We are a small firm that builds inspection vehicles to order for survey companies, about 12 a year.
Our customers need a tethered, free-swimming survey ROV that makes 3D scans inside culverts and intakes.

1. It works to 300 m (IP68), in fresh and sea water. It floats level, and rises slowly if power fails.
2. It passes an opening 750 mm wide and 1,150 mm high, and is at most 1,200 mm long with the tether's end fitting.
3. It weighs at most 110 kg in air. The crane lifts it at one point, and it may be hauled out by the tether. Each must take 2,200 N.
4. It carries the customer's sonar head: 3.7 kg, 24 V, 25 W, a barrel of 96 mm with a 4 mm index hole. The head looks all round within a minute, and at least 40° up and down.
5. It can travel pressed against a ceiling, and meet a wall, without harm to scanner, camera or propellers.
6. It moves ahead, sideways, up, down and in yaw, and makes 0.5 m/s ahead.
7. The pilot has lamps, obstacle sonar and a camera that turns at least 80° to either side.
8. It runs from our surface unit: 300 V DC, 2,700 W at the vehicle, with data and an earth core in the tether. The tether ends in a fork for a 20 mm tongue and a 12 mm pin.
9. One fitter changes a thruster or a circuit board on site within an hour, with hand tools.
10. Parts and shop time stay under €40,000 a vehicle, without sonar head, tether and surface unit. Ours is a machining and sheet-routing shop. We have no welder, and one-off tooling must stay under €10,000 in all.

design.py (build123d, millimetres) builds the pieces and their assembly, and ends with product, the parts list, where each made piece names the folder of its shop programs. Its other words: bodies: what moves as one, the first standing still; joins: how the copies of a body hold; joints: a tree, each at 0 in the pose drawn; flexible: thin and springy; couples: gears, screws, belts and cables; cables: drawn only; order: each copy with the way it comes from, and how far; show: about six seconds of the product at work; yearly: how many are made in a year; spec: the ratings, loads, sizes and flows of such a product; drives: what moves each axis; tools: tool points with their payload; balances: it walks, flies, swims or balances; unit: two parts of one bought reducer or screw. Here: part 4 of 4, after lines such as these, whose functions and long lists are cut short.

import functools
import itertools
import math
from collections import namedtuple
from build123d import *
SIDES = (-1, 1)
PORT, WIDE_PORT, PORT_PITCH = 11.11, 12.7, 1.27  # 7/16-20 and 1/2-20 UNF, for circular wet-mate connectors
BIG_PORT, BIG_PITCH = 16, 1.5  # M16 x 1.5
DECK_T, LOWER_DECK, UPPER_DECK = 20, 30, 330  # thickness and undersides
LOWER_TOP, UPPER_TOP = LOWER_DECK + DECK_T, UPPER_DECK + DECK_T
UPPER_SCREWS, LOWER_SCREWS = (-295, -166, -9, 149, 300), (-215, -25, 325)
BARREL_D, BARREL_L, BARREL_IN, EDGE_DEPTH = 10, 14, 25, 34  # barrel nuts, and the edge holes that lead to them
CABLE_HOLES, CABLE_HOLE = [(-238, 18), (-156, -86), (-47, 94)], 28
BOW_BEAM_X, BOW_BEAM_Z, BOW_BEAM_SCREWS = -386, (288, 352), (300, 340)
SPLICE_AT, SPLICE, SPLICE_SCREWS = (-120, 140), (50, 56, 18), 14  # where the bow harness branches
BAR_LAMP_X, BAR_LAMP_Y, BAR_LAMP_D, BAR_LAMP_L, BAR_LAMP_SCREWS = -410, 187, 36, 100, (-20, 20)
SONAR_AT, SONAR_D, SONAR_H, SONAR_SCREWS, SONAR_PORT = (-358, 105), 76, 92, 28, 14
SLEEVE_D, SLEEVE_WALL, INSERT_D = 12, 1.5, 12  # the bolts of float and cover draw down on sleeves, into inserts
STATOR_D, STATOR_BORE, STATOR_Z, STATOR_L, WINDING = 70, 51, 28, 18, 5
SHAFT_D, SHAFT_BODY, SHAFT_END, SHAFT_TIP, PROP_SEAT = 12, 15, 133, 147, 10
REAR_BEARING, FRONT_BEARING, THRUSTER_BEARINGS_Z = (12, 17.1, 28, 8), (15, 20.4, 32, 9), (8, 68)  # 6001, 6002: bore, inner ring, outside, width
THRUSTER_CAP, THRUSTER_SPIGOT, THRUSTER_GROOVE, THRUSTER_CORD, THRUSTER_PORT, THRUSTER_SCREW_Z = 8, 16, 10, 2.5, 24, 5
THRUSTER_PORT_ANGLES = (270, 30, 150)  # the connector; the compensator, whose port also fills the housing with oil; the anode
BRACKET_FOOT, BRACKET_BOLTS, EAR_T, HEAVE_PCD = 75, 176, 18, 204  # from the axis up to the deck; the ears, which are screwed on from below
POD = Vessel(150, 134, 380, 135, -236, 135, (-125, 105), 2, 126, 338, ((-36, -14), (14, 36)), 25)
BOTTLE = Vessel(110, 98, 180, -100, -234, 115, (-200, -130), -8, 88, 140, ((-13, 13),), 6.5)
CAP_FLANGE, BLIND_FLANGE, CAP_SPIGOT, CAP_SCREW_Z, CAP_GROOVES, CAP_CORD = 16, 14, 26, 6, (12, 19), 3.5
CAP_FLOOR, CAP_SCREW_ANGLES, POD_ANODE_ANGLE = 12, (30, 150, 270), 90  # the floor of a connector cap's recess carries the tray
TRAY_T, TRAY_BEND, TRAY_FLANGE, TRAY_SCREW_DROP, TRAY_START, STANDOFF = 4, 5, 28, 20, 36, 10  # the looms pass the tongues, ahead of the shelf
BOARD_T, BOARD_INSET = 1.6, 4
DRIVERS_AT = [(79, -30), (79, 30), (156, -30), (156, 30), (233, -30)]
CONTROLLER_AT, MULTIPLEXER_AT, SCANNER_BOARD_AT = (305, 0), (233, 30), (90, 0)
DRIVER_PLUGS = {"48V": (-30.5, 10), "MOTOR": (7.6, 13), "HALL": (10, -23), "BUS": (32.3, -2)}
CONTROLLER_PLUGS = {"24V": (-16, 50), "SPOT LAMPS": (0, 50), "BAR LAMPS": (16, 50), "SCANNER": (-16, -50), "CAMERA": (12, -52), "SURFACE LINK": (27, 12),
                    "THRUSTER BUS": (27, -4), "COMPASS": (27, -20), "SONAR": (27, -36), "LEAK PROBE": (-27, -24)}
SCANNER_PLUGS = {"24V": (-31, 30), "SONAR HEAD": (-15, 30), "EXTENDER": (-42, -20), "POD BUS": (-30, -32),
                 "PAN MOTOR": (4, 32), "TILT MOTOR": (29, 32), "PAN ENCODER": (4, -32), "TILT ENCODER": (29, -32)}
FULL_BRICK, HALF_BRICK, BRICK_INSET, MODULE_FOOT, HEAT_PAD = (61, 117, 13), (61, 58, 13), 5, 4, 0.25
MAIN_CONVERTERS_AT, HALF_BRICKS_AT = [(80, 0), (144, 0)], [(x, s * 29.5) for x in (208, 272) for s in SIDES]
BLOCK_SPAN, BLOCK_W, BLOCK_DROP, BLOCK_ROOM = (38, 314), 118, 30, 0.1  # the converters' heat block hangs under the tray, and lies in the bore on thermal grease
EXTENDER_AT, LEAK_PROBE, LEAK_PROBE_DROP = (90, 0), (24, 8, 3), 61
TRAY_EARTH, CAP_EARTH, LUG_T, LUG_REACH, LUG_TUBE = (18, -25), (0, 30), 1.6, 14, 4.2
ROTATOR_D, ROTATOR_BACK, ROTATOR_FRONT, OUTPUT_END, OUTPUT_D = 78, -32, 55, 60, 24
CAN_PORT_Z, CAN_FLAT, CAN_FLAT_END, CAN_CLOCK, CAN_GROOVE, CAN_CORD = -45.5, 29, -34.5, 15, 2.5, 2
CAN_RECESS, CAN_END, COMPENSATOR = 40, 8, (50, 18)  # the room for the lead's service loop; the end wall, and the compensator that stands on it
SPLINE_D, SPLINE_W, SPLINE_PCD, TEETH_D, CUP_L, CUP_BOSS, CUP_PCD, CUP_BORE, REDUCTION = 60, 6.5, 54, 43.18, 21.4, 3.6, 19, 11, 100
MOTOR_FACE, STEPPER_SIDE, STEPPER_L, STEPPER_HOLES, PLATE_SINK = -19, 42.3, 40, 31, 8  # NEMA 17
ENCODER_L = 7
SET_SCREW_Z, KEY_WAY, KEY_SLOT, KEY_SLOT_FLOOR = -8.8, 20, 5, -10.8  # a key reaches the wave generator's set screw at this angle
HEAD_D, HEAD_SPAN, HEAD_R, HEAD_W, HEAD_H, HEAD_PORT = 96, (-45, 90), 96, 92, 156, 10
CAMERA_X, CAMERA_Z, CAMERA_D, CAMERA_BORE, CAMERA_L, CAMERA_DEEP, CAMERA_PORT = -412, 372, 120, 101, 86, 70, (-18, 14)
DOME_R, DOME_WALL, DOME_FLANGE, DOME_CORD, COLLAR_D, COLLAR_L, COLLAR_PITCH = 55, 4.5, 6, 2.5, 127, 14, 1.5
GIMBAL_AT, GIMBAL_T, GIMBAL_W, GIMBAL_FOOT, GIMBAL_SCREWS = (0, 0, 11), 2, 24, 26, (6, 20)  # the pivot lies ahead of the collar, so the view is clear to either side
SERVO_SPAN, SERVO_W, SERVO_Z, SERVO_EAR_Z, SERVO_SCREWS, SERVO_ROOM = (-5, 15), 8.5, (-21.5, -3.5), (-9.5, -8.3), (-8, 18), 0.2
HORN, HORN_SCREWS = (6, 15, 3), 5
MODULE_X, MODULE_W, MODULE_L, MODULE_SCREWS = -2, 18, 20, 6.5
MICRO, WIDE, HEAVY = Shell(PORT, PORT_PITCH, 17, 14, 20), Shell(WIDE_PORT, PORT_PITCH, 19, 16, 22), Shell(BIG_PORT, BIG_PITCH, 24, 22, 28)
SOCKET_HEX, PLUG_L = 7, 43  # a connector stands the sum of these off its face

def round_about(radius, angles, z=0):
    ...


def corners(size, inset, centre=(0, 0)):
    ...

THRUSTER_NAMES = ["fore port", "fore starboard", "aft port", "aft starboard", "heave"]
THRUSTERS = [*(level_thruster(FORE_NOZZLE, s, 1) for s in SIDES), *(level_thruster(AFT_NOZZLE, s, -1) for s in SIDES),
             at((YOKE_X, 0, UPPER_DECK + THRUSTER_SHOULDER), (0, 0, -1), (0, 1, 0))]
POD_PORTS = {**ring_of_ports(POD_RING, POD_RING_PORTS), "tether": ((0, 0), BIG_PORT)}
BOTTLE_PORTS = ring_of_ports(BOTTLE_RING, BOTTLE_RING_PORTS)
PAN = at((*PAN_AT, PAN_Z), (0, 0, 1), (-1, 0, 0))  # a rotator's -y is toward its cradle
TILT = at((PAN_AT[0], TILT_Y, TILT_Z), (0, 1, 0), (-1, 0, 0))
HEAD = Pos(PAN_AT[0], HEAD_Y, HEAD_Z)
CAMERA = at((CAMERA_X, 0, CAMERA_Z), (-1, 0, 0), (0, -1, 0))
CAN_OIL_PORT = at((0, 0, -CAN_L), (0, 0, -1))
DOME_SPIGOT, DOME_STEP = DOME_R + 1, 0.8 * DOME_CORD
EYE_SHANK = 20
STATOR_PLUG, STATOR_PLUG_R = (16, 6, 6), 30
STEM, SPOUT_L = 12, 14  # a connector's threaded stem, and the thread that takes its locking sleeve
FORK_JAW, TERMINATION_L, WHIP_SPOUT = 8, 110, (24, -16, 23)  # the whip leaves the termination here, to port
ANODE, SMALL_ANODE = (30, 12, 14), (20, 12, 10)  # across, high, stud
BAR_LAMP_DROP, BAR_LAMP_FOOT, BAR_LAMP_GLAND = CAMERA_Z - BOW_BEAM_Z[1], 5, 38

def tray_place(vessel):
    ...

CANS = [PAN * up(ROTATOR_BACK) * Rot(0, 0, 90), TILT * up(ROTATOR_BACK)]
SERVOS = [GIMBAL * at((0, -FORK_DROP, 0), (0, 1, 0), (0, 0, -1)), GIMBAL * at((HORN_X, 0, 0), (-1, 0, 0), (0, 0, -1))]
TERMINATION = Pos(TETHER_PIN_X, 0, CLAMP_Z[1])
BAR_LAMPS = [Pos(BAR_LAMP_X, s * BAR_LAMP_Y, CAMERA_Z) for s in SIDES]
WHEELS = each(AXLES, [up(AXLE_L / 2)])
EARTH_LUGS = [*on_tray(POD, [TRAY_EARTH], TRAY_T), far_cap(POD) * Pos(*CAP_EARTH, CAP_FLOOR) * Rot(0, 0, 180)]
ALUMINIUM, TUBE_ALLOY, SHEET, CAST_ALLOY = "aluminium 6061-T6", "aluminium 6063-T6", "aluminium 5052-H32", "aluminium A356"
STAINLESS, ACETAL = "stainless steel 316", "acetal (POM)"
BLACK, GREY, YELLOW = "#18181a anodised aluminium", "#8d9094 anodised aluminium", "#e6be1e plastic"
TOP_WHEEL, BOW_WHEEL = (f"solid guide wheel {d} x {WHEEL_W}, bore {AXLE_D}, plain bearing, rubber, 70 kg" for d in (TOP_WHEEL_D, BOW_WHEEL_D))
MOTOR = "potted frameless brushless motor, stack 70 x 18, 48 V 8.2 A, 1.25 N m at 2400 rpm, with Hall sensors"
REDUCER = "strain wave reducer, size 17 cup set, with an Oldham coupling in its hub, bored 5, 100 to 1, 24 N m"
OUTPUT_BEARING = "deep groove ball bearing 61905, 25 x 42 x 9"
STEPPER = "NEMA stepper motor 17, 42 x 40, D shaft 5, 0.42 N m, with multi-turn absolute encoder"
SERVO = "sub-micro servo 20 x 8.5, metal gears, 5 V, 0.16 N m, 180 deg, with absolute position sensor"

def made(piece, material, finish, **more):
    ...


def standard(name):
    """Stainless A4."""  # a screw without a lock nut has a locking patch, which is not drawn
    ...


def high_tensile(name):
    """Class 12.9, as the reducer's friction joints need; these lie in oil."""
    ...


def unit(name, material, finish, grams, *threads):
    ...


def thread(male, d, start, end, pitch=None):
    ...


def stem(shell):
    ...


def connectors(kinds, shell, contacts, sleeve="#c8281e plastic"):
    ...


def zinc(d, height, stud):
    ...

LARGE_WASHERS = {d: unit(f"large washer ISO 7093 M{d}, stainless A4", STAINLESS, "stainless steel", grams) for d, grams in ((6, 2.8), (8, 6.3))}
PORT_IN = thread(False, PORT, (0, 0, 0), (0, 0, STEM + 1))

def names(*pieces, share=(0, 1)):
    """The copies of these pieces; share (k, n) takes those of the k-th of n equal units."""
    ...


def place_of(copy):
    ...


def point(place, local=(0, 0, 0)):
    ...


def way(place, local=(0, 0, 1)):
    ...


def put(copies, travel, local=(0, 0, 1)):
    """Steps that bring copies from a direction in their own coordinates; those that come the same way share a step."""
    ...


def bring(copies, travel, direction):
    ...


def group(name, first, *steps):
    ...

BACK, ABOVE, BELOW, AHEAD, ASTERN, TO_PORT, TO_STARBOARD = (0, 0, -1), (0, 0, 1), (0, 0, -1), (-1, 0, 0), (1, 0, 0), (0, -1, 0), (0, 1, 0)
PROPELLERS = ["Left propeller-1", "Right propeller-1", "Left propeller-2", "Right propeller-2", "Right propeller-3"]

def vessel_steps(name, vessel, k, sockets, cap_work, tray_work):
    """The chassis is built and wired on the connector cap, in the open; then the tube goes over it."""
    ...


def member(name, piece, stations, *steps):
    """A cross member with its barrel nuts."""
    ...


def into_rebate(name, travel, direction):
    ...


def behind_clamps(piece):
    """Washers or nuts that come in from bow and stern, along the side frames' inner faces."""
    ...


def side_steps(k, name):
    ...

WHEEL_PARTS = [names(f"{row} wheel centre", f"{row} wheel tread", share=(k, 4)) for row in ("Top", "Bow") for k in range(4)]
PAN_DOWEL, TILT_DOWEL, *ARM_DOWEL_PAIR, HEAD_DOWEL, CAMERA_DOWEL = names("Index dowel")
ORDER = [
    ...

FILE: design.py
    *vessel_steps("Pod", POD, 0, names("Pod socket", "Tether socket", "Harness socket") + ["Feed socket-1", "Camera socket-1"], [put(["Earth lug-2"], 20), put(["Earth screw-2"], 25)],
                  [bring(["@converters"], 20, BELOW), put(names("Block screw"), 50), put(["Multiplexer-1", "Earth lug-1"], 10), put(names("Pod module screw") + ["Earth screw-1"], 20),
                   put(names("Driver board", "Controller board"), 10), put(names("Pod board screw"), 10)]),
    *vessel_steps("Bottle", BOTTLE, 1, names("Bottle socket") + ["Feed socket-2", "Head socket-1"], [],
                  [put(names("Ethernet extender"), 10), put(names("Bottle module screw"), 20), put(names("Scanner board"), 10), put(names("Bottle board screw"), 10)]),
    *group("gimbal", names("Gimbal bracket"), put(["Camera servo-1", "Servo horn-1"], 20), put(names("Servo screw", share=(0, 2)), 20),
           bring(names("Gimbal fork"), 10, ABOVE), put(names("Horn screw", share=(0, 2)), 30),
           bring(["Camera servo-2", "Servo horn-2"], 15, ABOVE), put(names("Servo screw", share=(1, 2)), 20),
           bring(names("Camera carrier"), 20, ABOVE), put(names("Horn screw", share=(1, 2)), 30), put(names("Camera module"), 30), put(names("Module screw"), 20)),
    *group("camera", names("Camera housing"), bring(["@gimbal"], 80, AHEAD), put(names("Gimbal screw"), 110),
           put(names("Dome O-ring"), 35), put(names("Dome"), 35), put(names("Dome collar"), 70), put(["Camera socket-2"], 15), put(["Camera plug-2"], 16)),
    *group("avoidance sonar", names("Avoidance sonar"), put(["Bow socket-1"], 15), put(["Bow plug-1"], 16)),
    *group("bridge", names("Camera bridge"), put(names("Sonar shelf"), 10), put(names("Shelf screw"), 30), bring(["@avoidance sonar"], 70, ABOVE), put(names("Sonar screw"), 25)),
    *group("compass", names("Compass"), put(names("Compass socket"), 15), put(names("Compass plug"), 16)),
    *group("sonar head", names("Sonar head"), put(["Head socket-2"], 15)),
    *(step for k in range(2) for step in group(f"guard {k + 1}", [f"Guard loop-{k + 1}"], put(names("Guard nut", share=(2 * k, 4)), 45, BACK))),
    *member("bow beam", "Bow beam", lambda x, z: x == BOW_BEAM_X, put([CAMERA_DOWEL], 10)),
    *member("bare upper deck", "Upper deck", lambda x, z: x in UPPER_SCREWS and z > UPPER_DECK, put(names("Deck insert"), 22)),
    *member("bare lower deck", "Lower deck", lambda x, z: z < LOWER_TOP),
    *side_steps(0, "port frame"), *side_steps(1, "starboard frame"),
    *group("yoke", names("Lifting yoke"), put(names("Yoke leg"), 10, BACK), put(names("Yoke screw"), 55), put(names("Lifting eye bolt"), 25)),
    *group("pedestal", names("Pedestal"), put(["Anode-2"] + names("Foot dowel", "Cradle dowel"), 16), put(["Rotator cradle-1"], 10, (0, 1, 0)), put(names("Cradle screw"), 40),
           put([PAN_DOWEL], 10), bring(["@pan rotator"], 60, TO_PORT), put(["Rotator clamp-1"], 50, (0, 1, 0)), put(names("Scanner clamp screw", share=(0, 3)), 45)),
    *group("tilt cradle", ["Rotator cradle-2"], put([TILT_DOWEL], 10)),
    *group("head arm", names("Head arm"), put(ARM_DOWEL_PAIR, 10)),
    *group("head saddle", names("Head saddle"), put([HEAD_DOWEL], 10)),
    *group("upper deck", ["@bare upper deck"], bring(["@yoke"], 10, ABOVE), put(names("Deck washer"), 5), put(names("Yoke bolt"), 45),
           bring(["@pedestal"], 20, ABOVE), put(names("Pedestal washer"), 5), put(names("Pedestal screw"), 40),
           *(bring([f"@{name} thruster"], 30, BELOW) for name in THRUSTER_NAMES[:4]), bring(["@heave thruster", "@compass"], 140, BELOW), put(names("Hanger screw"), 40)),

    {"put": ["@bare lower deck"]},
    *put(names("Ballast bar", "Trim weight"), 10, BACK), *put(names("Ballast washer"), 5), *put(names("Ballast screw"), 45),
    *bring(names("Pod saddle", "Bottle saddle", "Bow post", "Harness splice", "Whip cleat"), 10, ABOVE),
    *put(names("Keel washer"), 5), *put(names("Saddle screw", "Post screw", "Cleat screw"), 40),
    *bring(["@guard 1"], 45, AHEAD), *bring(["@guard 2"], 45, AHEAD), *put(names("Guard nut", share=(1, 4)) + names("Guard nut", share=(3, 4)), 14),
    *put(names("Spot lamp", "Navigation camera"), 100), *put(names("Post set screw"), 20), *put(names("Bow socket")[1:], 15), *put(names("Bow plug")[1:], 16),
    *bring(["@Pod"], 90, ABOVE), *bring(["@Bottle"], 70, ABOVE), *bring(names("Pod clamp", "Bottle clamp"), 90, ABOVE), *put(names("Vessel clamp screw"), 55),
    *bring(["@port frame"], 20, TO_PORT), into_rebate("@upper deck", 200, ABOVE), into_rebate("@bow beam", 60, AHEAD),
    *bring(["@starboard frame"], 20, TO_STARBOARD), *put(names("Frame washer"), 12), *put(names("Frame screw"), 55), *bring(names("Tether bar"), 60, ASTERN),
    *bring(["@camera"], 70, ABOVE), *bring(["@bridge"], 70, ABOVE), *put(names("Bridge screw"), 55), *put(names("Long bridge screw"), 190),
    *put(names("Bar lamp"), 10), *put(names("Lamp screw"), 25),
    *put(names("Hoop clamp base"), 10), *bring(["Hoop-1"], 15, TO_PORT), *bring(["Hoop-2"], 15, TO_STARBOARD), *put(names("Port fender", "Hoop clamp cap"), 15, BACK),
    *put(names("Hoop cap washer"), 15), *put(names("Hoop clamp screw"), 80), *put(names("Fender screw"), 30), *behind_clamps("Hoop clamp washer"), *behind_clamps("Hoop clamp nut"),
    *put(["Float base-1"], 280), *put(["Float base-2"], 220), *put(names("Float middle"), 160), *put(names("Float crown"), 100),
    *put(names("Long sleeve", "Short sleeve"), 270), *put(names("Float washer"), 90), *put(names("Float bolt"), 290),
    *put(names("Cover"), 230), *put(names("Cover washer"), 30), *put(names("Cover bolt", "Short cover bolt"), 240),
    *bring(["@tilt cradle"], 12, ABOVE), *put(["Output screw-1"], 25), *bring(["@tilt rotator"], 70, ABOVE), *put(["Rotator clamp-2"], 50, (0, 1, 0)),
    *put(names("Scanner clamp screw", share=(1, 3)), 45), *bring(["@head arm"], 12, TO_STARBOARD), *put(["Output screw-2"], 30),
    *bring(["@head saddle"], 10, ABOVE), *put(names("Head saddle screw"), 30), *bring(["@sonar head"], 60, ABOVE), *bring(names("Head clamp"), 60, ABOVE),
    *put(names("Scanner clamp screw", share=(2, 3)), 45), *put(["Head plug-2"], 16),
    *bring(names("Tee lower"), 15, BELOW), *bring(names("Cross tube", "Axle stub"), 15, ABOVE), *bring(names("Tee upper"), 15, ABOVE),
    *put(names("Tee screw", "Tee pin"), 40), *put(names("Tee nut"), 10),
    *(step for wheel in WHEEL_PARTS for step in put(wheel, 10)), *put(names("Wheel axle"), 60), *put(names("Hoop plug"), 14),
    *bring(names("Tether termination"), 50, ASTERN), *put(names("Tether pin"), 60), *put(names("Tether nut"), 22),
]


def pairs(first, second, kind):
    """Joins each copy of the first piece to the copy of the second that it belongs to."""
    many, few = names(first), names(second)
    return [[copy, few[i * len(few) // len(many)], kind] for i, copy in enumerate(many)]


JOINS = [
    *pairs("Thruster stator", "Thruster housing", "glue"), *pairs("Thruster rotor", "Rotor hub", "glue"), *pairs("Rotor hub", "Thruster shaft", "press"),
    *pairs("Thruster inner ring", "Thruster shaft", "press"), *pairs("Front inner ring", "Thruster shaft", "press"),
    *pairs("Thruster seal", "Thruster housing", "press"), *pairs("Drive pin", "Thruster shaft", "press"),
    *pairs("Rotator inner ring", "Output shaft", "press"), *pairs("Rotator outer ring", "Rotator housing", "glue"), *pairs("Rotator seal", "Rotator housing", "press"),
    *pairs("Output dowel", "Output shaft", "press"), *pairs("Foot dowel", "Pedestal", "press"), *pairs("Cradle dowel", "Pedestal", "press"),
    *([pin, seat, "press"] for pin, seat in zip(names("Index dowel"), names("Rotator cradle", "Head arm", "Head arm", "Head saddle", "Bow beam"))),
    *pairs("Pod standoff", "Pod tray", "press"), *pairs("Bottle standoff", "Bottle tray", "press"), *pairs("Hoop plug", "Hoop", "press"), *pairs("Heat pad", "Heat block", "glue"),
    *([cap, hoop, "clamp"] for cap, hoop in zip(names("Hoop clamp cap"), ["Hoop-1"] * 4 + ["Hoop-2"] * 4 + ["Hoop-1"] * 2)), *pairs("Tee upper", "Hoop", "clamp"), *pairs("Pod clamp", "Pod tube", "clamp"), *pairs("Bottle clamp", "Bottle tube", "clamp"),
    *pairs("Rotator clamp", "Rotator housing", "clamp"), *pairs("Head clamp", "Sonar head", "clamp"), *pairs("Camera bridge", "Camera housing", "clamp"),
    *([f"Tee upper-{tee}", branch, "clamp"] for tee, branch in enumerate(
        ["Axle stub-1", "Cross tube-1", "Cross tube-2", "Axle stub-2", "Axle stub-3", "Cross tube-1", "Cross tube-2", "Axle stub-4"], 1)),
    ["Leak probe-1", "Heat block-1", "glue"], ["Float base-1", "Float base-2", "glue"], ["Float base-2", "Float middle-1", "glue"], ["Float middle-1", "Float crown-1", "glue"],
]

# A bearing's balls are part of its outer ring, and the flexspline is drawn round
CASE = ("Rotator housing", "Rotator outer ring", "Rotator seal", "Circular spline", "Motor plate", "Motor plate screw", "Stepper", "Stepper encoder", "Stepper screw",
        "Motor can", "Can O-ring", "Can screw", "Rotator compensator", "Bleed screw", "Rotator socket", "Rotator plug", "Rotator cradle", "Rotator clamp")
OUTPUT = ("Output shaft", "Rotator inner ring", "Output circlip", "Flexspline", "Flexspline screw", "Output dowel", "Output screw")
INPUT = ("Wave generator", "Generator set screw", "Stepper shaft")
SPINNING = ("Thruster shaft", "Rotor hub", "Thruster rotor", "Thruster inner ring", "Front inner ring", "Thrust washer", "Drive pin", "Propeller washer", "Propeller nut")
WHEEL_NAMES = [f"{side} {row} wheel" for rows in (("top fore", "top aft"), ("lower bow", "upper bow")) for side in ("port", "starboard") for row in rows]
BODIES = {
    "frame": names("Port frame"),
    "pan stage": names(*OUTPUT, share=(0, 2)) + names(*CASE, share=(1, 2)) + names("Scanner clamp screw", share=(1, 3)) + [TILT_DOWEL],
    "head": [*names(*OUTPUT, share=(1, 2)), *names("Head arm", "Head saddle", "Head saddle screw", "Head clamp", "Sonar head"), *names("Scanner clamp screw", share=(2, 3)),
             *ARM_DOWEL_PAIR, HEAD_DOWEL, "Head socket-2", "Head plug-2"],
    "pan rotor": names(*INPUT, share=(0, 2)),
    "tilt rotor": names(*INPUT, share=(1, 2)),
    "camera fork": names("Gimbal fork") + names("Servo horn", "Horn screw", share=(0, 2)) + names("Camera servo", "Servo screw", share=(1, 2)),
    "camera": names("Camera carrier", "Camera module", "Module screw") + names("Servo horn", "Horn screw", share=(1, 2)),
    **{f"{name} propeller": [PROPELLERS[k], *names(*SPINNING, share=(k, 5))] for k, name in enumerate(THRUSTER_NAMES)},
    **dict(zip(WHEEL_NAMES, WHEEL_PARTS)),
}


def hinge(name, on, moves, place, travel=None):
    return {"name": name, "type": "hinge", "on": on, "moves": moves, "at": point(place), "axis": way(place), **({"range": [-travel, travel]} if travel else {})}


JOINTS = [
    hinge("scanner pan", "frame", "pan stage", PAN, 180),
    hinge("scanner tilt", "pan stage", "head", TILT, 45),
    hinge("pan rotor", "frame", "pan rotor", PAN),
    hinge("tilt rotor", "pan stage", "tilt rotor", TILT),
    hinge("camera pan", "frame", "camera fork", SERVOS[0], 90),
    hinge("camera tilt", "camera fork", "camera", SERVOS[1], 90),
    *(hinge(f"{name} propeller", "frame", f"{name} propeller", place) for name, place in zip(THRUSTER_NAMES, THRUSTERS)),
    *(hinge(name, "frame", name, place) for name, place in zip(WHEEL_NAMES, WHEELS)),
]


def lead(d, finish, *route):
    """A cable along the corners of a route, bent at a little over three diameters, or at the radius that a corner gives as its fourth number.
    A body's name in the route carries the corners that follow it."""
    body, stops = "frame", []
    for item in route:
        if isinstance(item, str):
            body = item
        else:
            stops.append((body, Vector(item[:3]), item[3] if len(item) == 4 else 3.3 * d))
    ways = [(b[1] - a[1]).normalized() for a, b in itertools.pairwise(stops)]
    through = [(*stops[0][:2], ways[0])]
    for (body, corner, radius), before, after in zip(stops[1:], ways, ways[1:]):
        reach = radius * math.tan(math.radians(before.get_angle(after)) / 2)
        through += [(body, corner - before * reach, before), (body, corner + after * reach, after)]
    through.append((*stops[-1][:2], ways[-1]))
    return {"d": d, "finish": finish, "through": [[body, [round(v, 1) for v in p], [round(v, 3) for v in w]] for body, p, w in through]}


def tail(copy, run=27):
    """The end of a plug, and the first corner of its lead."""
    return [point(place_of(copy), (0, 0, PLUG_L + more)) for more in (0, run)]


def into(copy, run=27):
    return tail(copy, run)[::-1]


def trunk(x, y, copy, run=27):
    """From (x, y) ahead of the bottle, across to starboard and aft to a plug of the pod, all at that plug's height."""
    corner, end = into(copy, run)
    return [(x, y, end[2]), (x, corner[1], end[2]), corner, end]


def branch(side, y, run):
    """The last corner of a lead, and its end in the harness splice's fore or aft face."""
    return [(SPLICE_AT[0] + side * (SPLICE[0] / 2 + more), SPLICE_AT[1] + y, LOWER_TOP + SPLICE[2] / 2) for more in (run, 0)]


def gland(lamp, side, run):
    return [point(BAR_LAMPS[lamp], (BAR_LAMP_D / 2 + 4 + more, side * BAR_LAMP_GLAND, 0)) for more in (0, run)]


RUBBER, BLUE, LIME = "black rubber", "#2a6fd0 plastic", "#c4dc50 plastic"
SPOUT = point(TERMINATION, WHIP_SPOUT)
# The leads keep out of the heave thruster's jet, and are tied to the frame every 150; the ties are not drawn, and of the tether only its end aboard
WET_LEADS = [
    lead(10, LIME, point(TERMINATION, (TERMINATION_L + 20, 0, 0)), point(TERMINATION, (TERMINATION_L, 0, 0))),
    # the whip runs down the port frame, outside the aft nozzle's stream, and up again behind its middle strut
    lead(8, LIME, SPOUT, (SPOUT[0], -255, SPOUT[2]), (SPOUT[0], -255, 305), (338, -254, 280), (338, -250, 84), (258, -250, 84, 45), (145, -302, 76, 170), (48, -253, 108, 60),
         (20, -253, 128), (-24, -253, 210), (-24, -253, 290), (110, -150, 250), (110, 253, 250), (135, 253, 190), *into("Tether plug-1", 43)),
    lead(7, RUBBER, *tail("Thruster plug-1"), (-380, -14, 192), (-190, -14, 192), *trunk(-190, -14, "Pod plug-1")),
    lead(7, RUBBER, *tail("Thruster plug-2"), (-380, 14, 192), (-180, 14, 192), *trunk(-180, 14, "Pod plug-2", 35)),
    lead(7, RUBBER, *tail("Thruster plug-3", 24), (125, -240, 245), (135, 237, 245), *into("Pod plug-3")),
    lead(7, RUBBER, *tail("Thruster plug-4", 25), (152, 252, 197), *into("Pod plug-4", 33)),
    lead(7, RUBBER, *tail("Thruster plug-5", 25), (*CABLE_HOLES[2], 481), (*CABLE_HOLES[2], 290), (90, 237, 250), *into("Pod plug-5")),
    lead(7, RUBBER, *tail("Camera plug-2", 38), (*CABLE_HOLES[0], 290), (-170, 30, 250), *trunk(-170, 30, "Camera plug-1")),
    # the bow harness
    lead(8, RUBBER, *branch(1, 12, 28)[::-1], (-67, 237, 64), (40, 237, 64), (70, 237, 85), *into("Harness plug-1")),
    lead(6, RUBBER, *tail("Compass plug-1", 24), (150, 80, 232), (45, 128, 232), *branch(1, -12, 140)),
    lead(6, RUBBER, *tail("Bow plug-2", 28), (-224, -246, 76), (-180, -246, 66), (-166, -240, 165), (-186, -165, 140), (-168, -60, 59), *branch(-1, -20, 23)),
    lead(6, RUBBER, *tail("Bow plug-1", 77), (-260, 0, 305), (-215, 0, 250), (-215, 0, 59), *branch(-1, 0, 70)),
    lead(6, RUBBER, *tail("Bow plug-4", 40), (-165, 60, 70), (-195, 95, 59), *branch(-1, -10, 45)),
    lead(6, RUBBER, *tail("Bow plug-3", 22), (-208, 203, 75), *branch(-1, 20, 55)),
    lead(6, RUBBER, *gland(1, 1, 22), (-366, 245, 290), (-335, 250, 192), (-255, 250, 192), (-225, 225, 75), *branch(-1, 10, 80)),
    lead(6, RUBBER, *gland(0, 1, 22), (-366, -149, 300), (-366, 149, 300), *gland(1, -1, 22)[::-1]),
    # the scanner
    lead(7, RUBBER, *tail("Feed plug-2", 30), (-119, 245, 120), (20, 245, 120), (60, 245, 108.5), *into("Feed plug-1", 35)),
    lead(6, RUBBER, *tail("Rotator plug-1", 24), (-331, -122, 305), (-262, -12, 305), (-130, 39, 290), *into("Bottle plug-1")),
    # the next two hang in loose bights in the well, with slack for the whole pan
    lead(6, RUBBER, "pan stage", *tail("Rotator plug-2", 14), "frame", (-288, -168, 495), (-236, -192, 380), (-172, -160, 445), (-162, -91, 420), (-162, -91, 290), (-112, 0, 250), *into("Bottle plug-2", 30)),
    lead(7, BLUE, "head", *tail("Head plug-2", 24), "pan stage", (-52, -56, 620), (-100, -56, 618, 35), (-156, -70, 668), "frame", (-150, -90, 570), (-160, -170, 500), (-225, -202, 440),
         (-185, -180, 365), (-150, -81, 385), (-150, -81, 310), (-128, -150, 300), (-178, -254, 300), (-110, -254, 160, 400), (-20, -254, 72), (22, -244, 100), (-34, -244, 205), (-34, -244, 275),
         (-100, -90, 215), (-81, 50, 170), *into("Head plug-1", 38)),
]


# The wiring inside the housings. In a vessel it runs in lanes over and under the tray

def wire(place, d, *route):
    """A sheathed loom of several cores, along corners in the coordinates of a place."""
    return lead(d, RUBBER, *(item if isinstance(item, str) else point(place, item) for item in route))


def plug_on(board, plug):
    return board[0] + plug[0], board[1] + plug[1], STANDOFF + BOARD_T + 6


def terminal(centre, x, y, z=HALF_BRICK[2] - BLOCK_DROP):
    return centre[0] + x, centre[1] + y, z


def rise(end, lane, toward, d):
    """A loom's end and its corner in a lane; where the lane is near, the loom leaves at a slant."""
    slant = (Vector(toward[:2]) - Vector(end[:2])).normalized() * (0 if abs(lane - end[2]) > 3.3 * d else 9)
    return [end, (end[0] + slant.X, end[1] + slant.Y, lane)]


def jumper(vessel, d, lane, start, end):
    return wire(tray_place(vessel), d, *rise(start, lane, end, d), *rise(end, lane, start, d)[::-1])


def crossing(vessel, d, start, low, gap, high, end):
    """From under a tray, up through a gap beside its tongues."""
    return wire(tray_place(vessel), d, *rise(start, low, (CLIMB, gap), d), (CLIMB, gap, low), (CLIMB, gap, high), *rise(end, high, (CLIMB, gap), d)[::-1])


def pigtail(vessel, port, d, gap, lane, end):
    """From the inner end of a vessel's socket, past the tongues at y = gap, into its lane."""
    (y, z), _ = (POD_PORTS if vessel == POD else BOTTLE_PORTS)[port]
    z -= vessel.shelf
    entry = (CLIMB if abs(lane - z) > 7 * d else TRAY_START - 2, gap, lane)
    first = (CLIMB if abs(lane - z) > 7 * d else 12, y, z)
    return wire(tray_place(vessel), d, (STEM - CAP_FLANGE - CAP_FLOOR, y, z), first, entry, *rise(end, lane, entry, d)[::-1])


POWER, SIGNAL, FINE, CLIMB, UNDER = 4, 3.4, 2.4, 20, -8  # the looms' diameters; where they climb past a tray; the lane between the pod's tray and the converters
MAIN_1, MAIN_2, INSTRUMENTS, LOGIC, FILTER, BRAKE = MAIN_CONVERTERS_AT + HALF_BRICKS_AT
MAIN_TOP, MULTIPLEXER_TOP = HEAT_PAD + FULL_BRICK[2] - BLOCK_DROP, TRAY_T + HALF_BRICK[2]
DRIVER_ENDS = [{name: plug_on(board, plug) for name, plug in DRIVER_PLUGS.items()} for board in DRIVERS_AT]
CONTROLLER_ENDS = {name: plug_on(CONTROLLER_AT, plug) for name, plug in CONTROLLER_PLUGS.items()}
SCANNER_ENDS = {name: plug_on(SCANNER_BOARD_AT, plug) for name, plug in SCANNER_PLUGS.items()}
TRAY_LUG_END, CAP_LUG_END = (point(tray_place(POD).inverse() * lug, (LUG_REACH - 3, 0, LUG_TUBE)) for lug in EARTH_LUGS)
TETHER_STEM = (STEM - CAP_FLANGE - CAP_FLOOR, 0, -POD.shelf)
POD_WIRES = [
    # 300 V from the tether, through the filter, to the four converters
    pigtail(POD, "tether", POWER, 0, UNDER, terminal(FILTER, 18, 22)),
    jumper(POD, POWER, UNDER, terminal(FILTER, -12, -14), terminal(INSTRUMENTS, 12, -14)), jumper(POD, POWER, UNDER, terminal(FILTER, -12, 14), terminal(LOGIC, 12, -14)),
    jumper(POD, POWER, UNDER, terminal(FILTER, -12, -6), terminal(MAIN_2, 18, -36, MAIN_TOP)), jumper(POD, POWER, UNDER, terminal(FILTER, -12, 2), terminal(MAIN_1, 18, -26, MAIN_TOP)),
    # the tether's earth core, to the connector cap and on to the tray
    wire(tray_place(POD), SIGNAL, TETHER_STEM, (CLIMB, *TETHER_STEM[1:]), (CLIMB, *CAP_LUG_END[1:]), CAP_LUG_END),
    wire(tray_place(POD), SIGNAL, CAP_LUG_END, (*TRAY_LUG_END[:2], CAP_LUG_END[2]), TRAY_LUG_END),
    # 48 V from the two main converters in parallel, to the brake clamp and the drivers; from each, the phases and the Hall sensors of its thruster; their bus
    jumper(POD, POWER, UNDER, terminal(MAIN_1, -8, 30, MAIN_TOP), terminal(MAIN_2, -8, 30, MAIN_TOP)),
    jumper(POD, POWER, UNDER, terminal(MAIN_2, -8, 38, MAIN_TOP), terminal(BRAKE, -12, 8)),
    *(crossing(POD, POWER, terminal(main, -8, y, MAIN_TOP), UNDER, y, 32 + k, ends["48V"])
      for k, (main, y, ends) in enumerate(zip((MAIN_1, MAIN_1, MAIN_2, MAIN_2, MAIN_2), (-41, 41, -46, 46, -7), DRIVER_ENDS))),
    *(pigtail(POD, port, d, gap, lane + k * step, ends[name]) for k, (port, gap, ends) in enumerate(zip(THRUSTER_NAMES, (-44, -2, -4, 28, -28), DRIVER_ENDS))
      for name, d, lane, step in (("MOTOR", POWER, 38, 1.5), ("HALL", SIGNAL, 30, 0.5))),
    *(jumper(POD, SIGNAL, 30, a, b) for a, b in itertools.pairwise([CONTROLLER_ENDS["THRUSTER BUS"], *(ends["BUS"] for ends in DRIVER_ENDS[::-1])])),
    # 24 V to the controller, and from its fuses to the bow harness and the bottle; the dome camera's servos; the bus to the bottle
    crossing(POD, POWER, terminal(INSTRUMENTS, -12, 22), UNDER, 7, 36, CONTROLLER_ENDS["24V"]),
    *(pigtail(POD, "harness", SIGNAL, 2, 30 + 2 * k, CONTROLLER_ENDS[name]) for k, name in enumerate(("SPOT LAMPS", "BAR LAMPS", "COMPASS", "SONAR"))),
    pigtail(POD, "bottle", POWER, 44, 32, CONTROLLER_ENDS["SCANNER"]), pigtail(POD, "bottle", SIGNAL, 44, 36, CONTROLLER_ENDS["THRUSTER BUS"]),
    pigtail(POD, "camera", SIGNAL, -46, 31, CONTROLLER_ENDS["CAMERA"]),
    # 12 V, video and data through the multiplexer
    crossing(POD, SIGNAL, terminal(LOGIC, -12, 21), UNDER, 51, 30, terminal(MULTIPLEXER_AT, -18, 18, MULTIPLEXER_TOP)),
    *(pigtail(POD, port, SIGNAL, gap, 33 + k, terminal(MULTIPLEXER_AT, -18, 10 - 8 * k, MULTIPLEXER_TOP))
      for k, (port, gap) in enumerate((("bottle", 44), ("tether", 4), ("harness", 2), ("camera", -46)))),
    jumper(POD, SIGNAL, 30, terminal(MULTIPLEXER_AT, 18, -10, MULTIPLEXER_TOP), CONTROLLER_ENDS["SURFACE LINK"]),
    wire(tray_place(POD), FINE, (BLOCK_SPAN[0] - LEAK_PROBE[2], 0, -LEAK_PROBE_DROP), (24, 0, -LEAK_PROBE_DROP), (24, 0, 28), (*CONTROLLER_ENDS["LEAK PROBE"][:2], 28), CONTROLLER_ENDS["LEAK PROBE"]),
]
BOTTLE_WIRES = [
    *(pigtail(BOTTLE, port, SIGNAL, gap, lane, SCANNER_ENDS[name]) for port, gap, lane, name in (
        ("pod", -20, 36, "24V"), ("pod", -20, 30, "POD BUS"), ("head", 20, 32, "SONAR HEAD"), ("pan", -24, 34, "PAN MOTOR"), ("pan", -26, 32, "PAN ENCODER"),
        ("tilt", 3, 36, "TILT MOTOR"), ("tilt", -3, 35, "TILT ENCODER"))),
    *(pigtail(BOTTLE, port, SIGNAL, y, -25, terminal(EXTENDER_AT, -18, y, -HALF_BRICK[2])) for port, y in (("pod", -18), ("head", 18))),
    crossing(BOTTLE, SIGNAL, terminal(EXTENDER_AT, -10, -24, -HALF_BRICK[2]), -21, -26, 30, SCANNER_ENDS["EXTENDER"]),
]
ENCODER_BACK, STATOR_LOOP = MOTOR_FACE - STEPPER_L - ENCODER_L - ROTATOR_BACK, STATOR_Z - WINDING - 2.2
CAMERA_STEM = [(*CAMERA_PORT, z) for z in (STEM - CAMERA_L, -56)]
MOTOR_WIRES = [
    # each motor's lead lies in a service loop, so that it is plugged with the cap or can off its seat
    *(wire(place, POWER, *((0, -THRUSTER_PORT, z) for z in (STEM - THRUSTER_CAP, STATOR_LOOP)), *round_about(31, range(-40, 230, 44), STATOR_LOOP),
           (-STATOR_PLUG[0] / 2, -STATOR_PLUG_R, STATOR_LOOP)) for place in THRUSTERS),
    *(wire(can * Rot(0, 0, CAN_CLOCK), FINE, body, (0, STEM - CAN_FLAT, CAN_PORT_Z), (0, -6, CAN_PORT_Z - 1),
           *(round_about(15, [60 * k], CAN_PORT_Z - 4 + 0.9 * k)[0] for k in range(10)), (-6, -14, ENCODER_BACK)) for can, body in zip(CANS, ("frame", "pan stage"))),
    # in the dome, the leads of what moves come in along its axes
    wire(CAMERA, FINE, *CAMERA_STEM, (-18, -38, -40), (0, -38, -22), (0, -38, GIMBAL_AT[2] - SERVO_SPAN[1])),
    wire(CAMERA, FINE, *CAMERA_STEM, (2, 40, -30), (2, 40, 2), "camera fork", (2, 20, 2), (28, 20, 2), (28, SERVO_W / 2, 2)),
    wire(CAMERA, FINE, *CAMERA_STEM, (-2, 40, -30), (-2, 40, 2), "camera fork", (-2, 20, 2), (-24, 20, 6), (-24, 0, GIMBAL_AT[2]), "camera", (MODULE_X - MODULE_W / 2, 0, GIMBAL_AT[2])),
]

product = {
    "name": "Culvert survey ROV with 3D scanner and guard cage",
    "yearly": 12,
    "pieces": {
        "Port frame": made("Port frame", "PP", "white plastic"),
        "Starboard frame": made("Starboard frame", "PP", "white plastic"),
        "Lower deck": made("Lower deck", "PP", "white plastic"),
        "Upper deck": made("Upper deck", "PP", "white plastic"),
        "Bow beam": made("Bow beam", "PP", "white plastic"),
        "Barrel nut": unit("cross dowel barrel nut M6, 10 x 14, slotted, stainless A4", STAINLESS, "stainless steel", 6.6,
            thread(False, 6, (-BARREL_D / 2, 0, 0), (BARREL_D / 2, 0, 0))),
        "Frame washer": standard("ISO7089 M6"),
        "Frame screw": standard("ISO7380 M6x40"),
        "Ballast bar": made("Ballast bar", STAINLESS, "stainless steel"),
        "Trim weight": made("Trim weight", STAINLESS, "stainless steel"),
        "Ballast washer": LARGE_WASHERS[8],
        "Ballast screw": standard("ISO7380 M8x40"),
        "Lifting yoke": made("Lifting yoke", ALUMINIUM, GREY),
        "Yoke leg": made("Yoke leg", ALUMINIUM, GREY),
        "Yoke screw": standard("ISO4762 M8x50"),
        "Yoke bolt": standard("ISO4762 M8x40"),
        "Deck washer": LARGE_WASHERS[8],
        "Lifting eye bolt": unit("eye bolt DIN580 M12, 340 kg, stainless A4", STAINLESS, "stainless steel", 164, thread(True, 12, (0, 0, -EYE_SHANK), (0, 0, 0))),
        "Tether bar": made("Tether bar", ALUMINIUM, GREY),
        "Tether termination": unit("potted cable termination with a fork for a pin of 12, 10 kN, stainless 316", STAINLESS, "stainless steel", 400),
        "Tether pin": standard("ISO4762 M12x55"),
        "Tether nut": standard("ISO7040 M12"),
        "Whip cleat": made("Whip cleat", STAINLESS, "stainless steel"),
        "Cleat screw": standard("ISO7380 M6x30"),
        "Harness splice": unit("moulded breakout of a subsea cable harness, one trunk to six branches", "polyurethane", "black rubber", 70,
            *[thread(False, 6, (s * SPLICE_SCREWS, 0, 0), (s * SPLICE_SCREWS, 0, SPLICE[2] - 2)) for s in SIDES]),
        "Compass": unit("subsea compass with gyros and depth sensor, RS-485, 24 V 1 W, 300 m", ACETAL, "black plastic", 260,
            thread(False, PORT, (0, 0, -EAR_T), (0, 0, STEM + 1 - EAR_T))),
        "Keel washer": LARGE_WASHERS[6],
        "Bow post": made("Bow post", ACETAL, "white plastic"),
        "Post screw": standard("ISO7380 M6x35"),
        "Post set screw": standard("ISO4026 M6x12"),
        "Spot lamp": unit("underwater LED spot lamp 24 V 20 W, 300 m", STAINLESS, "stainless steel", 420, PORT_IN),
        "Navigation camera": unit("underwater low-light camera 12 V 2 W, 300 m", ALUMINIUM, BLACK, 220, PORT_IN),
        "Guard loop": made("Guard loop", STAINLESS, "stainless steel"),
        "Guard nut": standard("ISO4035 M12"),
        "Bar lamp": unit("underwater LED bar lamp 24 V 30 W, through-wired, 300 m", ALUMINIUM, "dark grey paint", 260),
        "Lamp screw": standard("ISO4762 M5x20"),
        "Camera bridge": made("Camera bridge", ACETAL, "white plastic"),
        "Bridge screw": standard("ISO4762 M6x50"),
        "Long bridge screw": standard("ISO4762 M6x70"),
        "Sonar shelf": made("Sonar shelf", ACETAL, "white plastic"),
        "Shelf screw": standard("ISO4762 M6x20"),
        "Avoidance sonar": unit("scanning avoidance sonar 675 kHz, 24 V 5 W, 300 m", ALUMINIUM, "black plastic", 1000,
            *[thread(False, 5, (0, s * SONAR_SCREWS, 0), (0, s * SONAR_SCREWS, 10)) for s in SIDES], thread(False, PORT, (SONAR_PORT, 0, 0), (SONAR_PORT, 0, STEM + 1))),
        "Sonar screw": standard("ISO4762 M5x20"),
        "Float base": made("Float base", "foam", YELLOW),
        "Float middle": made("Float middle", "foam", YELLOW),
        "Float crown": made("Float crown", "foam", YELLOW),
        "Deck insert": unit("screw-in thread insert M8, M12 outside, 20 long, stainless A4", STAINLESS, "stainless steel", 9,
            thread(True, INSERT_D, (0, 0, 0), (0, 0, DECK_T)), thread(False, 8, (0, 0, 0), (0, 0, DECK_T))),
        "Long sleeve": made("Long sleeve", STAINLESS, "stainless steel"),
        "Short sleeve": made("Short sleeve", STAINLESS, "stainless steel"),
        "Float washer": unit("large washer M8, 30 x 2, stainless A4", STAINLESS, "stainless steel", 10),
        "Float bolt": standard("ISO4762 M8x200"),
        "Cover": made("Cover", "ASA", YELLOW),
        "Cover washer": standard("ISO7089 M8"),
        "Cover bolt": standard("ISO4762 M8x200"),
        "Short cover bolt": standard("ISO4762 M8x170"),
        "Rail": made("Rail", ALUMINIUM, BLACK),
        "Rail washer": standard("ISO7089 M6"),
        "Rail screw": standard("ISO7380 M6x25"),
        "Hoop": made("Hoop", TUBE_ALLOY, "black paint"),
        "Hoop plug": {**unit("tube end plug or cap, plug for tube dia. 20 x 3", "polyethylene", "black plastic", 1.5), "flexible": True},
        "Hoop clamp base": made("Hoop clamp base", ACETAL, "white plastic"),
        "Hoop clamp cap": made("Hoop clamp cap", ACETAL, "white plastic"),
        "Port fender": made("Port fender", ACETAL, "white plastic"),
        "Fender screw": standard("ISO4762 M6x25"),
        "Hoop cap washer": standard("ISO7089 M6"),
        "Hoop clamp screw": standard("ISO4762 M6x70"),
        "Hoop clamp washer": LARGE_WASHERS[6],
        "Hoop clamp nut": standard("ISO7040 M6"),
        "Cross tube": made("Cross tube", TUBE_ALLOY, "black paint"),
        "Tee lower": made("Tee lower", ALUMINIUM, BLACK),
        "Tee upper": made("Tee upper", ALUMINIUM, BLACK),
        "Tee screw": standard("ISO4762 M5x20"),
        "Tee pin": standard("ISO7380 M5x35"),
        "Tee nut": standard("ISO7040 M5"),
        "Axle stub": made("Axle stub", STAINLESS, "stainless steel"),
        "Wheel axle": unit("shoulder screw 12 x 40, M10, ISO 7379, stainless A4", STAINLESS, "stainless steel", 58, thread(True, 10, (0, 0, -3), (0, 0, -16))),
        "Top wheel centre": unit(TOP_WHEEL, "PA6", "black plastic", 75),
        "Top wheel tread": unit(TOP_WHEEL, "rubber", "black rubber", 230),
        "Bow wheel centre": unit(BOW_WHEEL, "PA6", "black plastic", 75),
        "Bow wheel tread": unit(BOW_WHEEL, "rubber", "black rubber", 170),
        "Thruster housing": made("Thruster housing", ALUMINIUM, BLACK),
        "Thruster stator": unit(MOTOR, "laminated silicon steel", "copper", 273),
        "Thruster rotor": unit(MOTOR, "steel ring with neodymium magnets", "nickel", 113),
        "Rotor hub": made("Rotor hub", ALUMINIUM, "aluminium"),
        "Thruster shaft": made("Thruster shaft", STAINLESS, "stainless steel"),
        "Thruster inner ring": {"bought": "BEARING 6001"},
        "Thruster outer ring": {"bought": "BEARING 6001"},
        "Front inner ring": {"bought": "BEARING 6002"},
        "Front outer ring": {"bought": "BEARING 6002"},
        "Thruster seal": unit("rotary shaft seal 12 x 22 x 7, type A, nbr", "rubber", "black rubber", 4.1),
        "Thruster cap": made("Thruster cap", ALUMINIUM, BLACK),
        "Thruster O-ring": {"bought": "ORING 67x2.5", "material": "rubber NBR"},
        "Thruster cap screw": standard("ISO7380 M4x10"),
        "Thruster compensator": unit("sprung diaphragm compensator for oil, 8 ml, 0.3 bar, 7/16-20, with face seal", ACETAL, "black plastic", 24, stem(MICRO)),
        "Thruster anode": zinc(*SMALL_ANODE),
        "Thruster bracket": made("Thruster bracket", ALUMINIUM, BLACK),
        "Heave bracket": made("Heave bracket", ALUMINIUM, BLACK),
        "Bracket screw": standard("ISO4762 M5x20"),
        "Nozzle": made("Nozzle", ACETAL, "black plastic"),
        "Nozzle screw": standard("ISO4762 M4x30"),
        "Thrust washer": standard("ISO7089 M10"),
        "Drive pin": standard("ISO2338 3x20"),
        "Left propeller": made("Left propeller", CAST_ALLOY, BLACK),
        "Right propeller": made("Right propeller", CAST_ALLOY, BLACK),
        "Propeller washer": standard("ISO7089 M8"),
        "Propeller nut": standard("ISO7040 M8"),
        "Hanger screw": standard("ISO4762 M8x35"),
        "Pod tube": made("Pod tube", ALUMINIUM, "#3a3a3c anodised aluminium"),
        "Pod blind cap": made("Pod blind cap", ALUMINIUM, GREY),
        "Pod connector cap": made("Pod connector cap", ALUMINIUM, GREY),
        "Pod O-ring": {"bought": "ORING 130x3.5", "material": "rubber NBR"},
        "Bond washer": unit("serrated washer DIN 6798 A, M5, stainless A4", STAINLESS, "stainless steel", 0.3),
        "Pod cap screw": standard("ISO7380 M5x14"),
        "Pod tray": made("Pod tray", SHEET, "aluminium"),
        "Heat block": made("Heat block", ALUMINIUM, "aluminium"),
        "Block spacer": unit("aluminium round spacer M4 x 30, plain, outside 8", ALUMINIUM, "aluminium", 2.9),
        "Block screw": standard("ISO4762 M4x45"),
        "Heat pad": unit("self-adhesive graphite thermal pad for a full brick, 0.25 thick, 0.05 K/W", "graphite", "dark grey paint", 2.5),
        "Earth lug": unit("bare ring terminal 2.5 mm2, M4", "copper, tinned", "tin", 1.2),
        "Earth screw": standard("ISO4762 M4x8"),
        "Pod standoff": {"bought": "STANDOFF M3x10"},
        "Driver board": made("Driver board", "FR4", "green plastic"),
        "Controller board": made("Controller board", "FR4", "green plastic"),
        "Pod board screw": standard("ISO7380 M3x6"),
        "Main converter": unit("DC-DC converter, full brick, 300 V to 48 V 25 A", ALUMINIUM, "black plastic", 260),
        "Instrument converter": unit("DC-DC converter, half brick, 300 V to 24 V 12 A", ALUMINIUM, "black plastic", 120),
        "Logic converter": unit("DC-DC converter, half brick, 300 V to 12 V 6 A", ALUMINIUM, "black plastic", 120),
        "Input filter": unit("input filter with fuse and surge limiter, 300 V 12 A", ALUMINIUM, "black plastic", 130),
        "Brake clamp": unit("shunt regulator with its brake resistor, clamps a 48 V rail at 54 V, 30 W, 1500 W peak", ALUMINIUM, "aluminium", 110),
        "Converter screw": standard("ISO4762 M3x10"),
        "Multiplexer": unit("video, Ethernet and RS-485 multiplexer module 12 V 6 W, with a fused outlet for each camera", ALUMINIUM, "aluminium", 80),
        "Pod module screw": standard("ISO4762 M3x8"),
        "Leak probe": unit("self-adhesive water leak probe 24 x 8", "FR4", "green plastic", 1),
        "Vacuum plug": unit("vacuum test plug 7/16-20, with face seal", STAINLESS, "stainless steel", 23, stem(MICRO)),
        "Bottle tube": made("Bottle tube", ALUMINIUM, BLACK),
        "Bottle blind cap": made("Bottle blind cap", ALUMINIUM, BLACK),
        "Bottle connector cap": made("Bottle connector cap", ALUMINIUM, BLACK),
        "Bottle O-ring": {"bought": "ORING 94x3.5", "material": "rubber NBR"},
        "Bottle cap screw": standard("ISO7380 M5x14"),
        "Bottle tray": made("Bottle tray", SHEET, "aluminium"),
        "Bottle standoff": {"bought": "STANDOFF M3x10"},
        "Scanner board": made("Scanner board", "FR4", "green plastic"),
        "Bottle board screw": standard("ISO7380 M3x6"),
        "Ethernet extender": unit("Ethernet extender module 24 V 3 W", ALUMINIUM, "aluminium", 70),
        "Bottle module screw": standard("ISO4762 M3x8"),
        "Tray screw": standard("ISO4762 M5x12"),
        "Anode": zinc(*ANODE),
        "Bottle anode": zinc(*SMALL_ANODE),
        "Pod saddle": made("Pod saddle", ACETAL, "black plastic"),
        "Pod clamp": made("Pod clamp", ACETAL, "black plastic"),
        "Bottle saddle": made("Bottle saddle", ACETAL, "black plastic"),
        "Bottle clamp": made("Bottle clamp", ACETAL, "black plastic"),
        "Saddle screw": standard("ISO7380 M6x35"),
        "Vessel clamp screw": standard("ISO4762 M6x50"),
        "Pedestal": made("Pedestal", ALUMINIUM, BLACK),
        "Foot dowel": standard("ISO2338 6x20"),
        "Pedestal washer": LARGE_WASHERS[8],
        "Pedestal screw": standard("ISO7380 M8x35"),
        "Cradle dowel": standard("ISO2338 4x12"),
        "Index dowel": standard("ISO2338 4x10"),
        "Rotator cradle": made("Rotator cradle", ALUMINIUM, BLACK),
        "Cradle screw": standard("ISO7380 M6x35"),
        "Rotator clamp": made("Rotator clamp", ALUMINIUM, BLACK),
        "Scanner clamp screw": standard("ISO4762 M6x40"),
        "Rotator housing": made("Rotator housing", ALUMINIUM, BLACK),
        "Bleed screw": unit("sealing screw M4 x 8, button head with O-ring, stainless A4", STAINLESS, "stainless steel", 1.3, thread(True, 4, (0, 0, -8), (0, 0, 0))),
        "Output shaft": made("Output shaft", STAINLESS, "stainless steel"),

        "Rotator inner ring": unit(OUTPUT_BEARING, "bearing steel", "bright steel", 14),
        "Rotator outer ring": unit(OUTPUT_BEARING, "bearing steel", "bright steel", 31),
        "Output circlip": {**unit("shaft circlip DIN 471 25 x 1.2, groove 23.9 x 1.3", "spring steel", "blackened spring steel", 1.8), "flexible": True},
        "Rotator seal": unit("rotary shaft seal 24 x 47 x 7, type A, nbr", "rubber", "black rubber", 17),
        "Flexspline": unit(REDUCER, "alloy steel", "bright steel", 30),
        "Flexspline screw": high_tensile("ISO4762 M3x10"),
        "Circular spline": unit(REDUCER, "cast iron", "grey steel", 75),
        "Wave generator": unit(REDUCER, "bearing steel", "bright steel", 45, thread(False, 3, (2.5, 0, SET_SCREW_Z), (9.4, 0, SET_SCREW_Z))),
        "Generator set screw": standard("ISO4026 M3x5"),
        "Motor plate": made("Motor plate", ALUMINIUM, "aluminium"),
        "Motor plate screw": high_tensile("ISO4762 M3x25"),
        "Stepper": unit(STEPPER, "laminated steel", "black paint", 275, *[thread(False, 3, (x, y, 0), (x, y, -4.5)) for x, y in corners((STEPPER_HOLES, STEPPER_HOLES), 0)]),
        "Stepper encoder": unit(STEPPER, "PBT-GF30", "grey plastic", 15),
        "Stepper shaft": unit(STEPPER, "stainless steel 303", "ground steel", 4.5),
        "Stepper screw": standard("ISO4762 M3x8"),
        "Motor can": made("Motor can", ALUMINIUM, BLACK),
        "Can O-ring": {"bought": "ORING 58.5x2", "material": "rubber NBR"},
        "Can screw": standard("ISO4762 M3x12"),
        "Rotator compensator": unit("sprung diaphragm compensator for oil, 15 ml, 0.3 bar, M16 x 1.5, with face seal", ACETAL, "black plastic", 40,
            thread(True, BIG_PORT, (0, 0, -CAN_END), (0, 0, 0), BIG_PITCH)),
        "Output dowel": standard("ISO2338 4x10"),
        "Output screw": standard("ISO7380 M8x20"),
        "Head arm": made("Head arm", ALUMINIUM, BLACK),
        "Head saddle": made("Head saddle", ALUMINIUM, BLACK),
        "Head saddle screw": standard("ISO4762 M6x20"),
        "Head clamp": made("Head clamp", ALUMINIUM, BLACK),
        "Sonar head": unit("multibeam profiling sonar head 1.35 MHz, 45 x 1 deg, 24 V 25 W, 300 m", ALUMINIUM, "black plastic", 3700,
            thread(False, PORT, (HEAD_SPAN[1], 0, HEAD_PORT), (HEAD_SPAN[1] - STEM - 1, 0, HEAD_PORT))),
        "Camera housing": made("Camera housing", ALUMINIUM, BLACK, threads=[thread(True, CAMERA_D, (0, 0, -DOME_STEP), (0, 0, -COLLAR_L), COLLAR_PITCH)]),
        "Dome O-ring": {"bought": "ORING 112x2.5", "material": "rubber NBR"},
        "Dome": unit("flanged acrylic dome port 110 x 4.5, 300 m", "acrylic", "clear", 104),
        "Dome collar": made("Dome collar", ALUMINIUM, "#2f62b8 anodised aluminium", threads=[thread(False, CAMERA_D, (0, 0, -COLLAR_L), (0, 0, 0), COLLAR_PITCH)]),
        "Gimbal bracket": made("Gimbal bracket", SHEET, BLACK),
        "Gimbal screw": standard("ISO4762 M3x8"),
        "Camera servo": unit(SERVO, "PA6", "black plastic", 7.5),
        "Servo horn": unit(SERVO, ALUMINIUM, "aluminium", 0.8, *[thread(False, 2, (0, s * HORN_SCREWS, 0), (0, s * HORN_SCREWS, -HORN[2])) for s in SIDES]),
        "Servo screw": standard("ISO4762 M2x5"),
        "Horn screw": standard("ISO4762 M2x5"),
        "Gimbal fork": made("Gimbal fork", ALUMINIUM, BLACK),
        "Camera carrier": made("Camera carrier", ALUMINIUM, BLACK),
        "Camera module": unit("colour camera module 18 x 18, 12 V 1.5 W", ALUMINIUM, "black plastic", 18,
            *[thread(False, 2, (s * MODULE_SCREWS, 0, -MODULE_L / 2), (s * MODULE_SCREWS, 0, 3.5 - MODULE_L / 2)) for s in SIDES]),
        "Module screw": standard("ISO4762 M2x5"),
        **connectors(["Thruster", "Pod"], WIDE, "1/2-20, 3 contacts of 15 A and 5 for signals"),
        **connectors(["Tether"], HEAVY, "M16 x 1.5, 600 V, 3 contacts of 15 A and 4 for signals"),
        **connectors(["Harness"], WIDE, "1/2-20, 16 contacts of 5 A"),
        **connectors(["Feed"], WIDE, "1/2-20, 10 contacts of 5 A"),
        **connectors(["Camera", "Bottle", "Rotator"], MICRO, "7/16-20, 8 contacts of 5 A"),
        **connectors(["Head"], MICRO, "7/16-20, 6 contacts of 5 A", "black rubber"),
        **connectors(["Bow", "Compass"], MICRO, "7/16-20, 4 contacts of 10 A"),
    },
    "bodies": BODIES,
    "joins": JOINS,
    "joints": JOINTS,
    "couples": [{"follows": f"{axis} rotor", "drive": f"scanner {axis}", "ratio": -REDUCTION, "between": [f"Wave generator-{k}", f"Flexspline-{k}"], "unit": True}
                for k, axis in enumerate(("pan", "tilt"), 1)],
    "drives": [
        # the peak is what a driver's 10 A give
        *({"joint": f"{name} propeller", "by": [f"Thruster stator-{k}", f"Thruster rotor-{k}"], "rated": 1.25, "peak": 1.5, "speed": 14400} for k, name in enumerate(THRUSTER_NAMES, 1)),
        # half the stepper's holding torque, 100 to 1, at an efficiency of 70 %
        *({"joint": f"scanner {axis}", "by": [f"Stepper-{k}", f"Stepper shaft-{k}"], "rated": 14.7, "peak": 24, "speed": 10} for k, axis in enumerate(("pan", "tilt"), 1)),
        *({"joint": f"camera {axis}", "by": [f"Camera servo-{k}", f"Servo horn-{k}"], "rated": 0.05, "peak": 0.16, "speed": 30} for k, axis in enumerate(("pan", "tilt"), 1)),
    ],
    "tools": [{"on": "Sonar head-1", "at": point(HEAD, (HEAD_SPAN[0] - HEAD_R + 8, 0, 0)), "payload_kg": 0}],  # the head is the scanner's whole load
    # It swims: it displaces about 0.9 litres more than it weighs, and floats level, with the centre of buoyancy 63 over the centre of mass, which rights it with up to 63 N m.
    # The controller reads pitch and roll from the compass, and takes back thrust beyond 10 degrees.
    "balances": True,
    # Supply: the tether brings 300 V DC, 9 A, through the input filter and its fuse; the surface unit's stop button opens its contactor, which cuts every drive.
    #   48 V, 50 A (two main converters): five driver boards, 10 A each, which the controller holds to 41 A in all; each runs one thruster and reads its Hall sensors, by that thruster's lead.
    #     The brake clamp takes what a slowing propeller gives back, from 54 V.
    #   24 V, 12 A (instrument converter): the controller board. It has a fuse for its own logic, and one each for the spot lamps, the bar lamps, the sonar and the compass
    #     (all by the bow harness) and for the bottle. It dims the lamps, and makes 5 V for the two camera servos, which the camera's lead reaches.
    #   12 V, 6 A (logic converter): the multiplexer and, by its fused outlets, both cameras.
    #   Bottle, 24 V, 5 A: the scanner board drives both steppers at 1.5 A and reads their encoders, by the two rotator leads; the blue lead feeds the head and brings its Ethernet.
    "cables": WET_LEADS + POD_WIRES + BOTTLE_WIRES + MOTOR_WIRES,
    "order": ORDER,
    "show": [
        {"light": True, "seconds": 0.3},
        {"move": {**{f"{name} propeller": 1080 * (-1) ** k for k, name in enumerate(THRUSTER_NAMES)}, **{name: 360 for name in WHEEL_NAMES[:4]},
                  "camera pan": 50, "camera tilt": 30}, "seconds": 1.5, "steady": True},
        {"move": {"scanner pan": -100, "scanner tilt": 20, "camera pan": -50, "camera tilt": -30}, "seconds": 1.2},
        {"move": {"scanner pan": 100}, "seconds": 1.8},
        {"move": {"scanner tilt": -20}, "seconds": 0.6},
        {"move": {"scanner pan": 0, "scanner tilt": 0, "camera pan": 0, "camera tilt": 0}, "seconds": 1.2},
    ],
    "spec": {"grams": 110000, "volts": 300, "watts": 2700, "ip": 68,
             # the oil, from a compensator to the far side of its motor
             "flows": [{"of": "oil", "bar": 0.3, "in": point(THRUSTERS[4], round_about(THRUSTER_PORT, THRUSTER_PORT_ANGLES, THRUSTER_GROOVE)[1]),
                        "out": point(THRUSTERS[4], (SHAFT_D, 0, THRUSTER_BEARINGS_Z[1] - 10))},
                       {"of": "oil", "bar": 0.3, "in": point(CANS[1] * CAN_OIL_PORT, (0, 0, -CAN_END - 2)), "out": point(TILT * Rot(0, 0, KEY_WAY), (SPLINE_D / 4, 0, SET_SCREW_Z))}],
             # twice its weight, as it is snatched out of the water by the eye on the yoke, or hauled out of a culvert by the tether
             "loads": [{"on": "Lifting eye bolt-1", "newtons": 2200, "way": [0, 0, 1]}, {"on": "Tether termination-1", "newtons": 2200, "way": [1, 0, 0]}]},
}
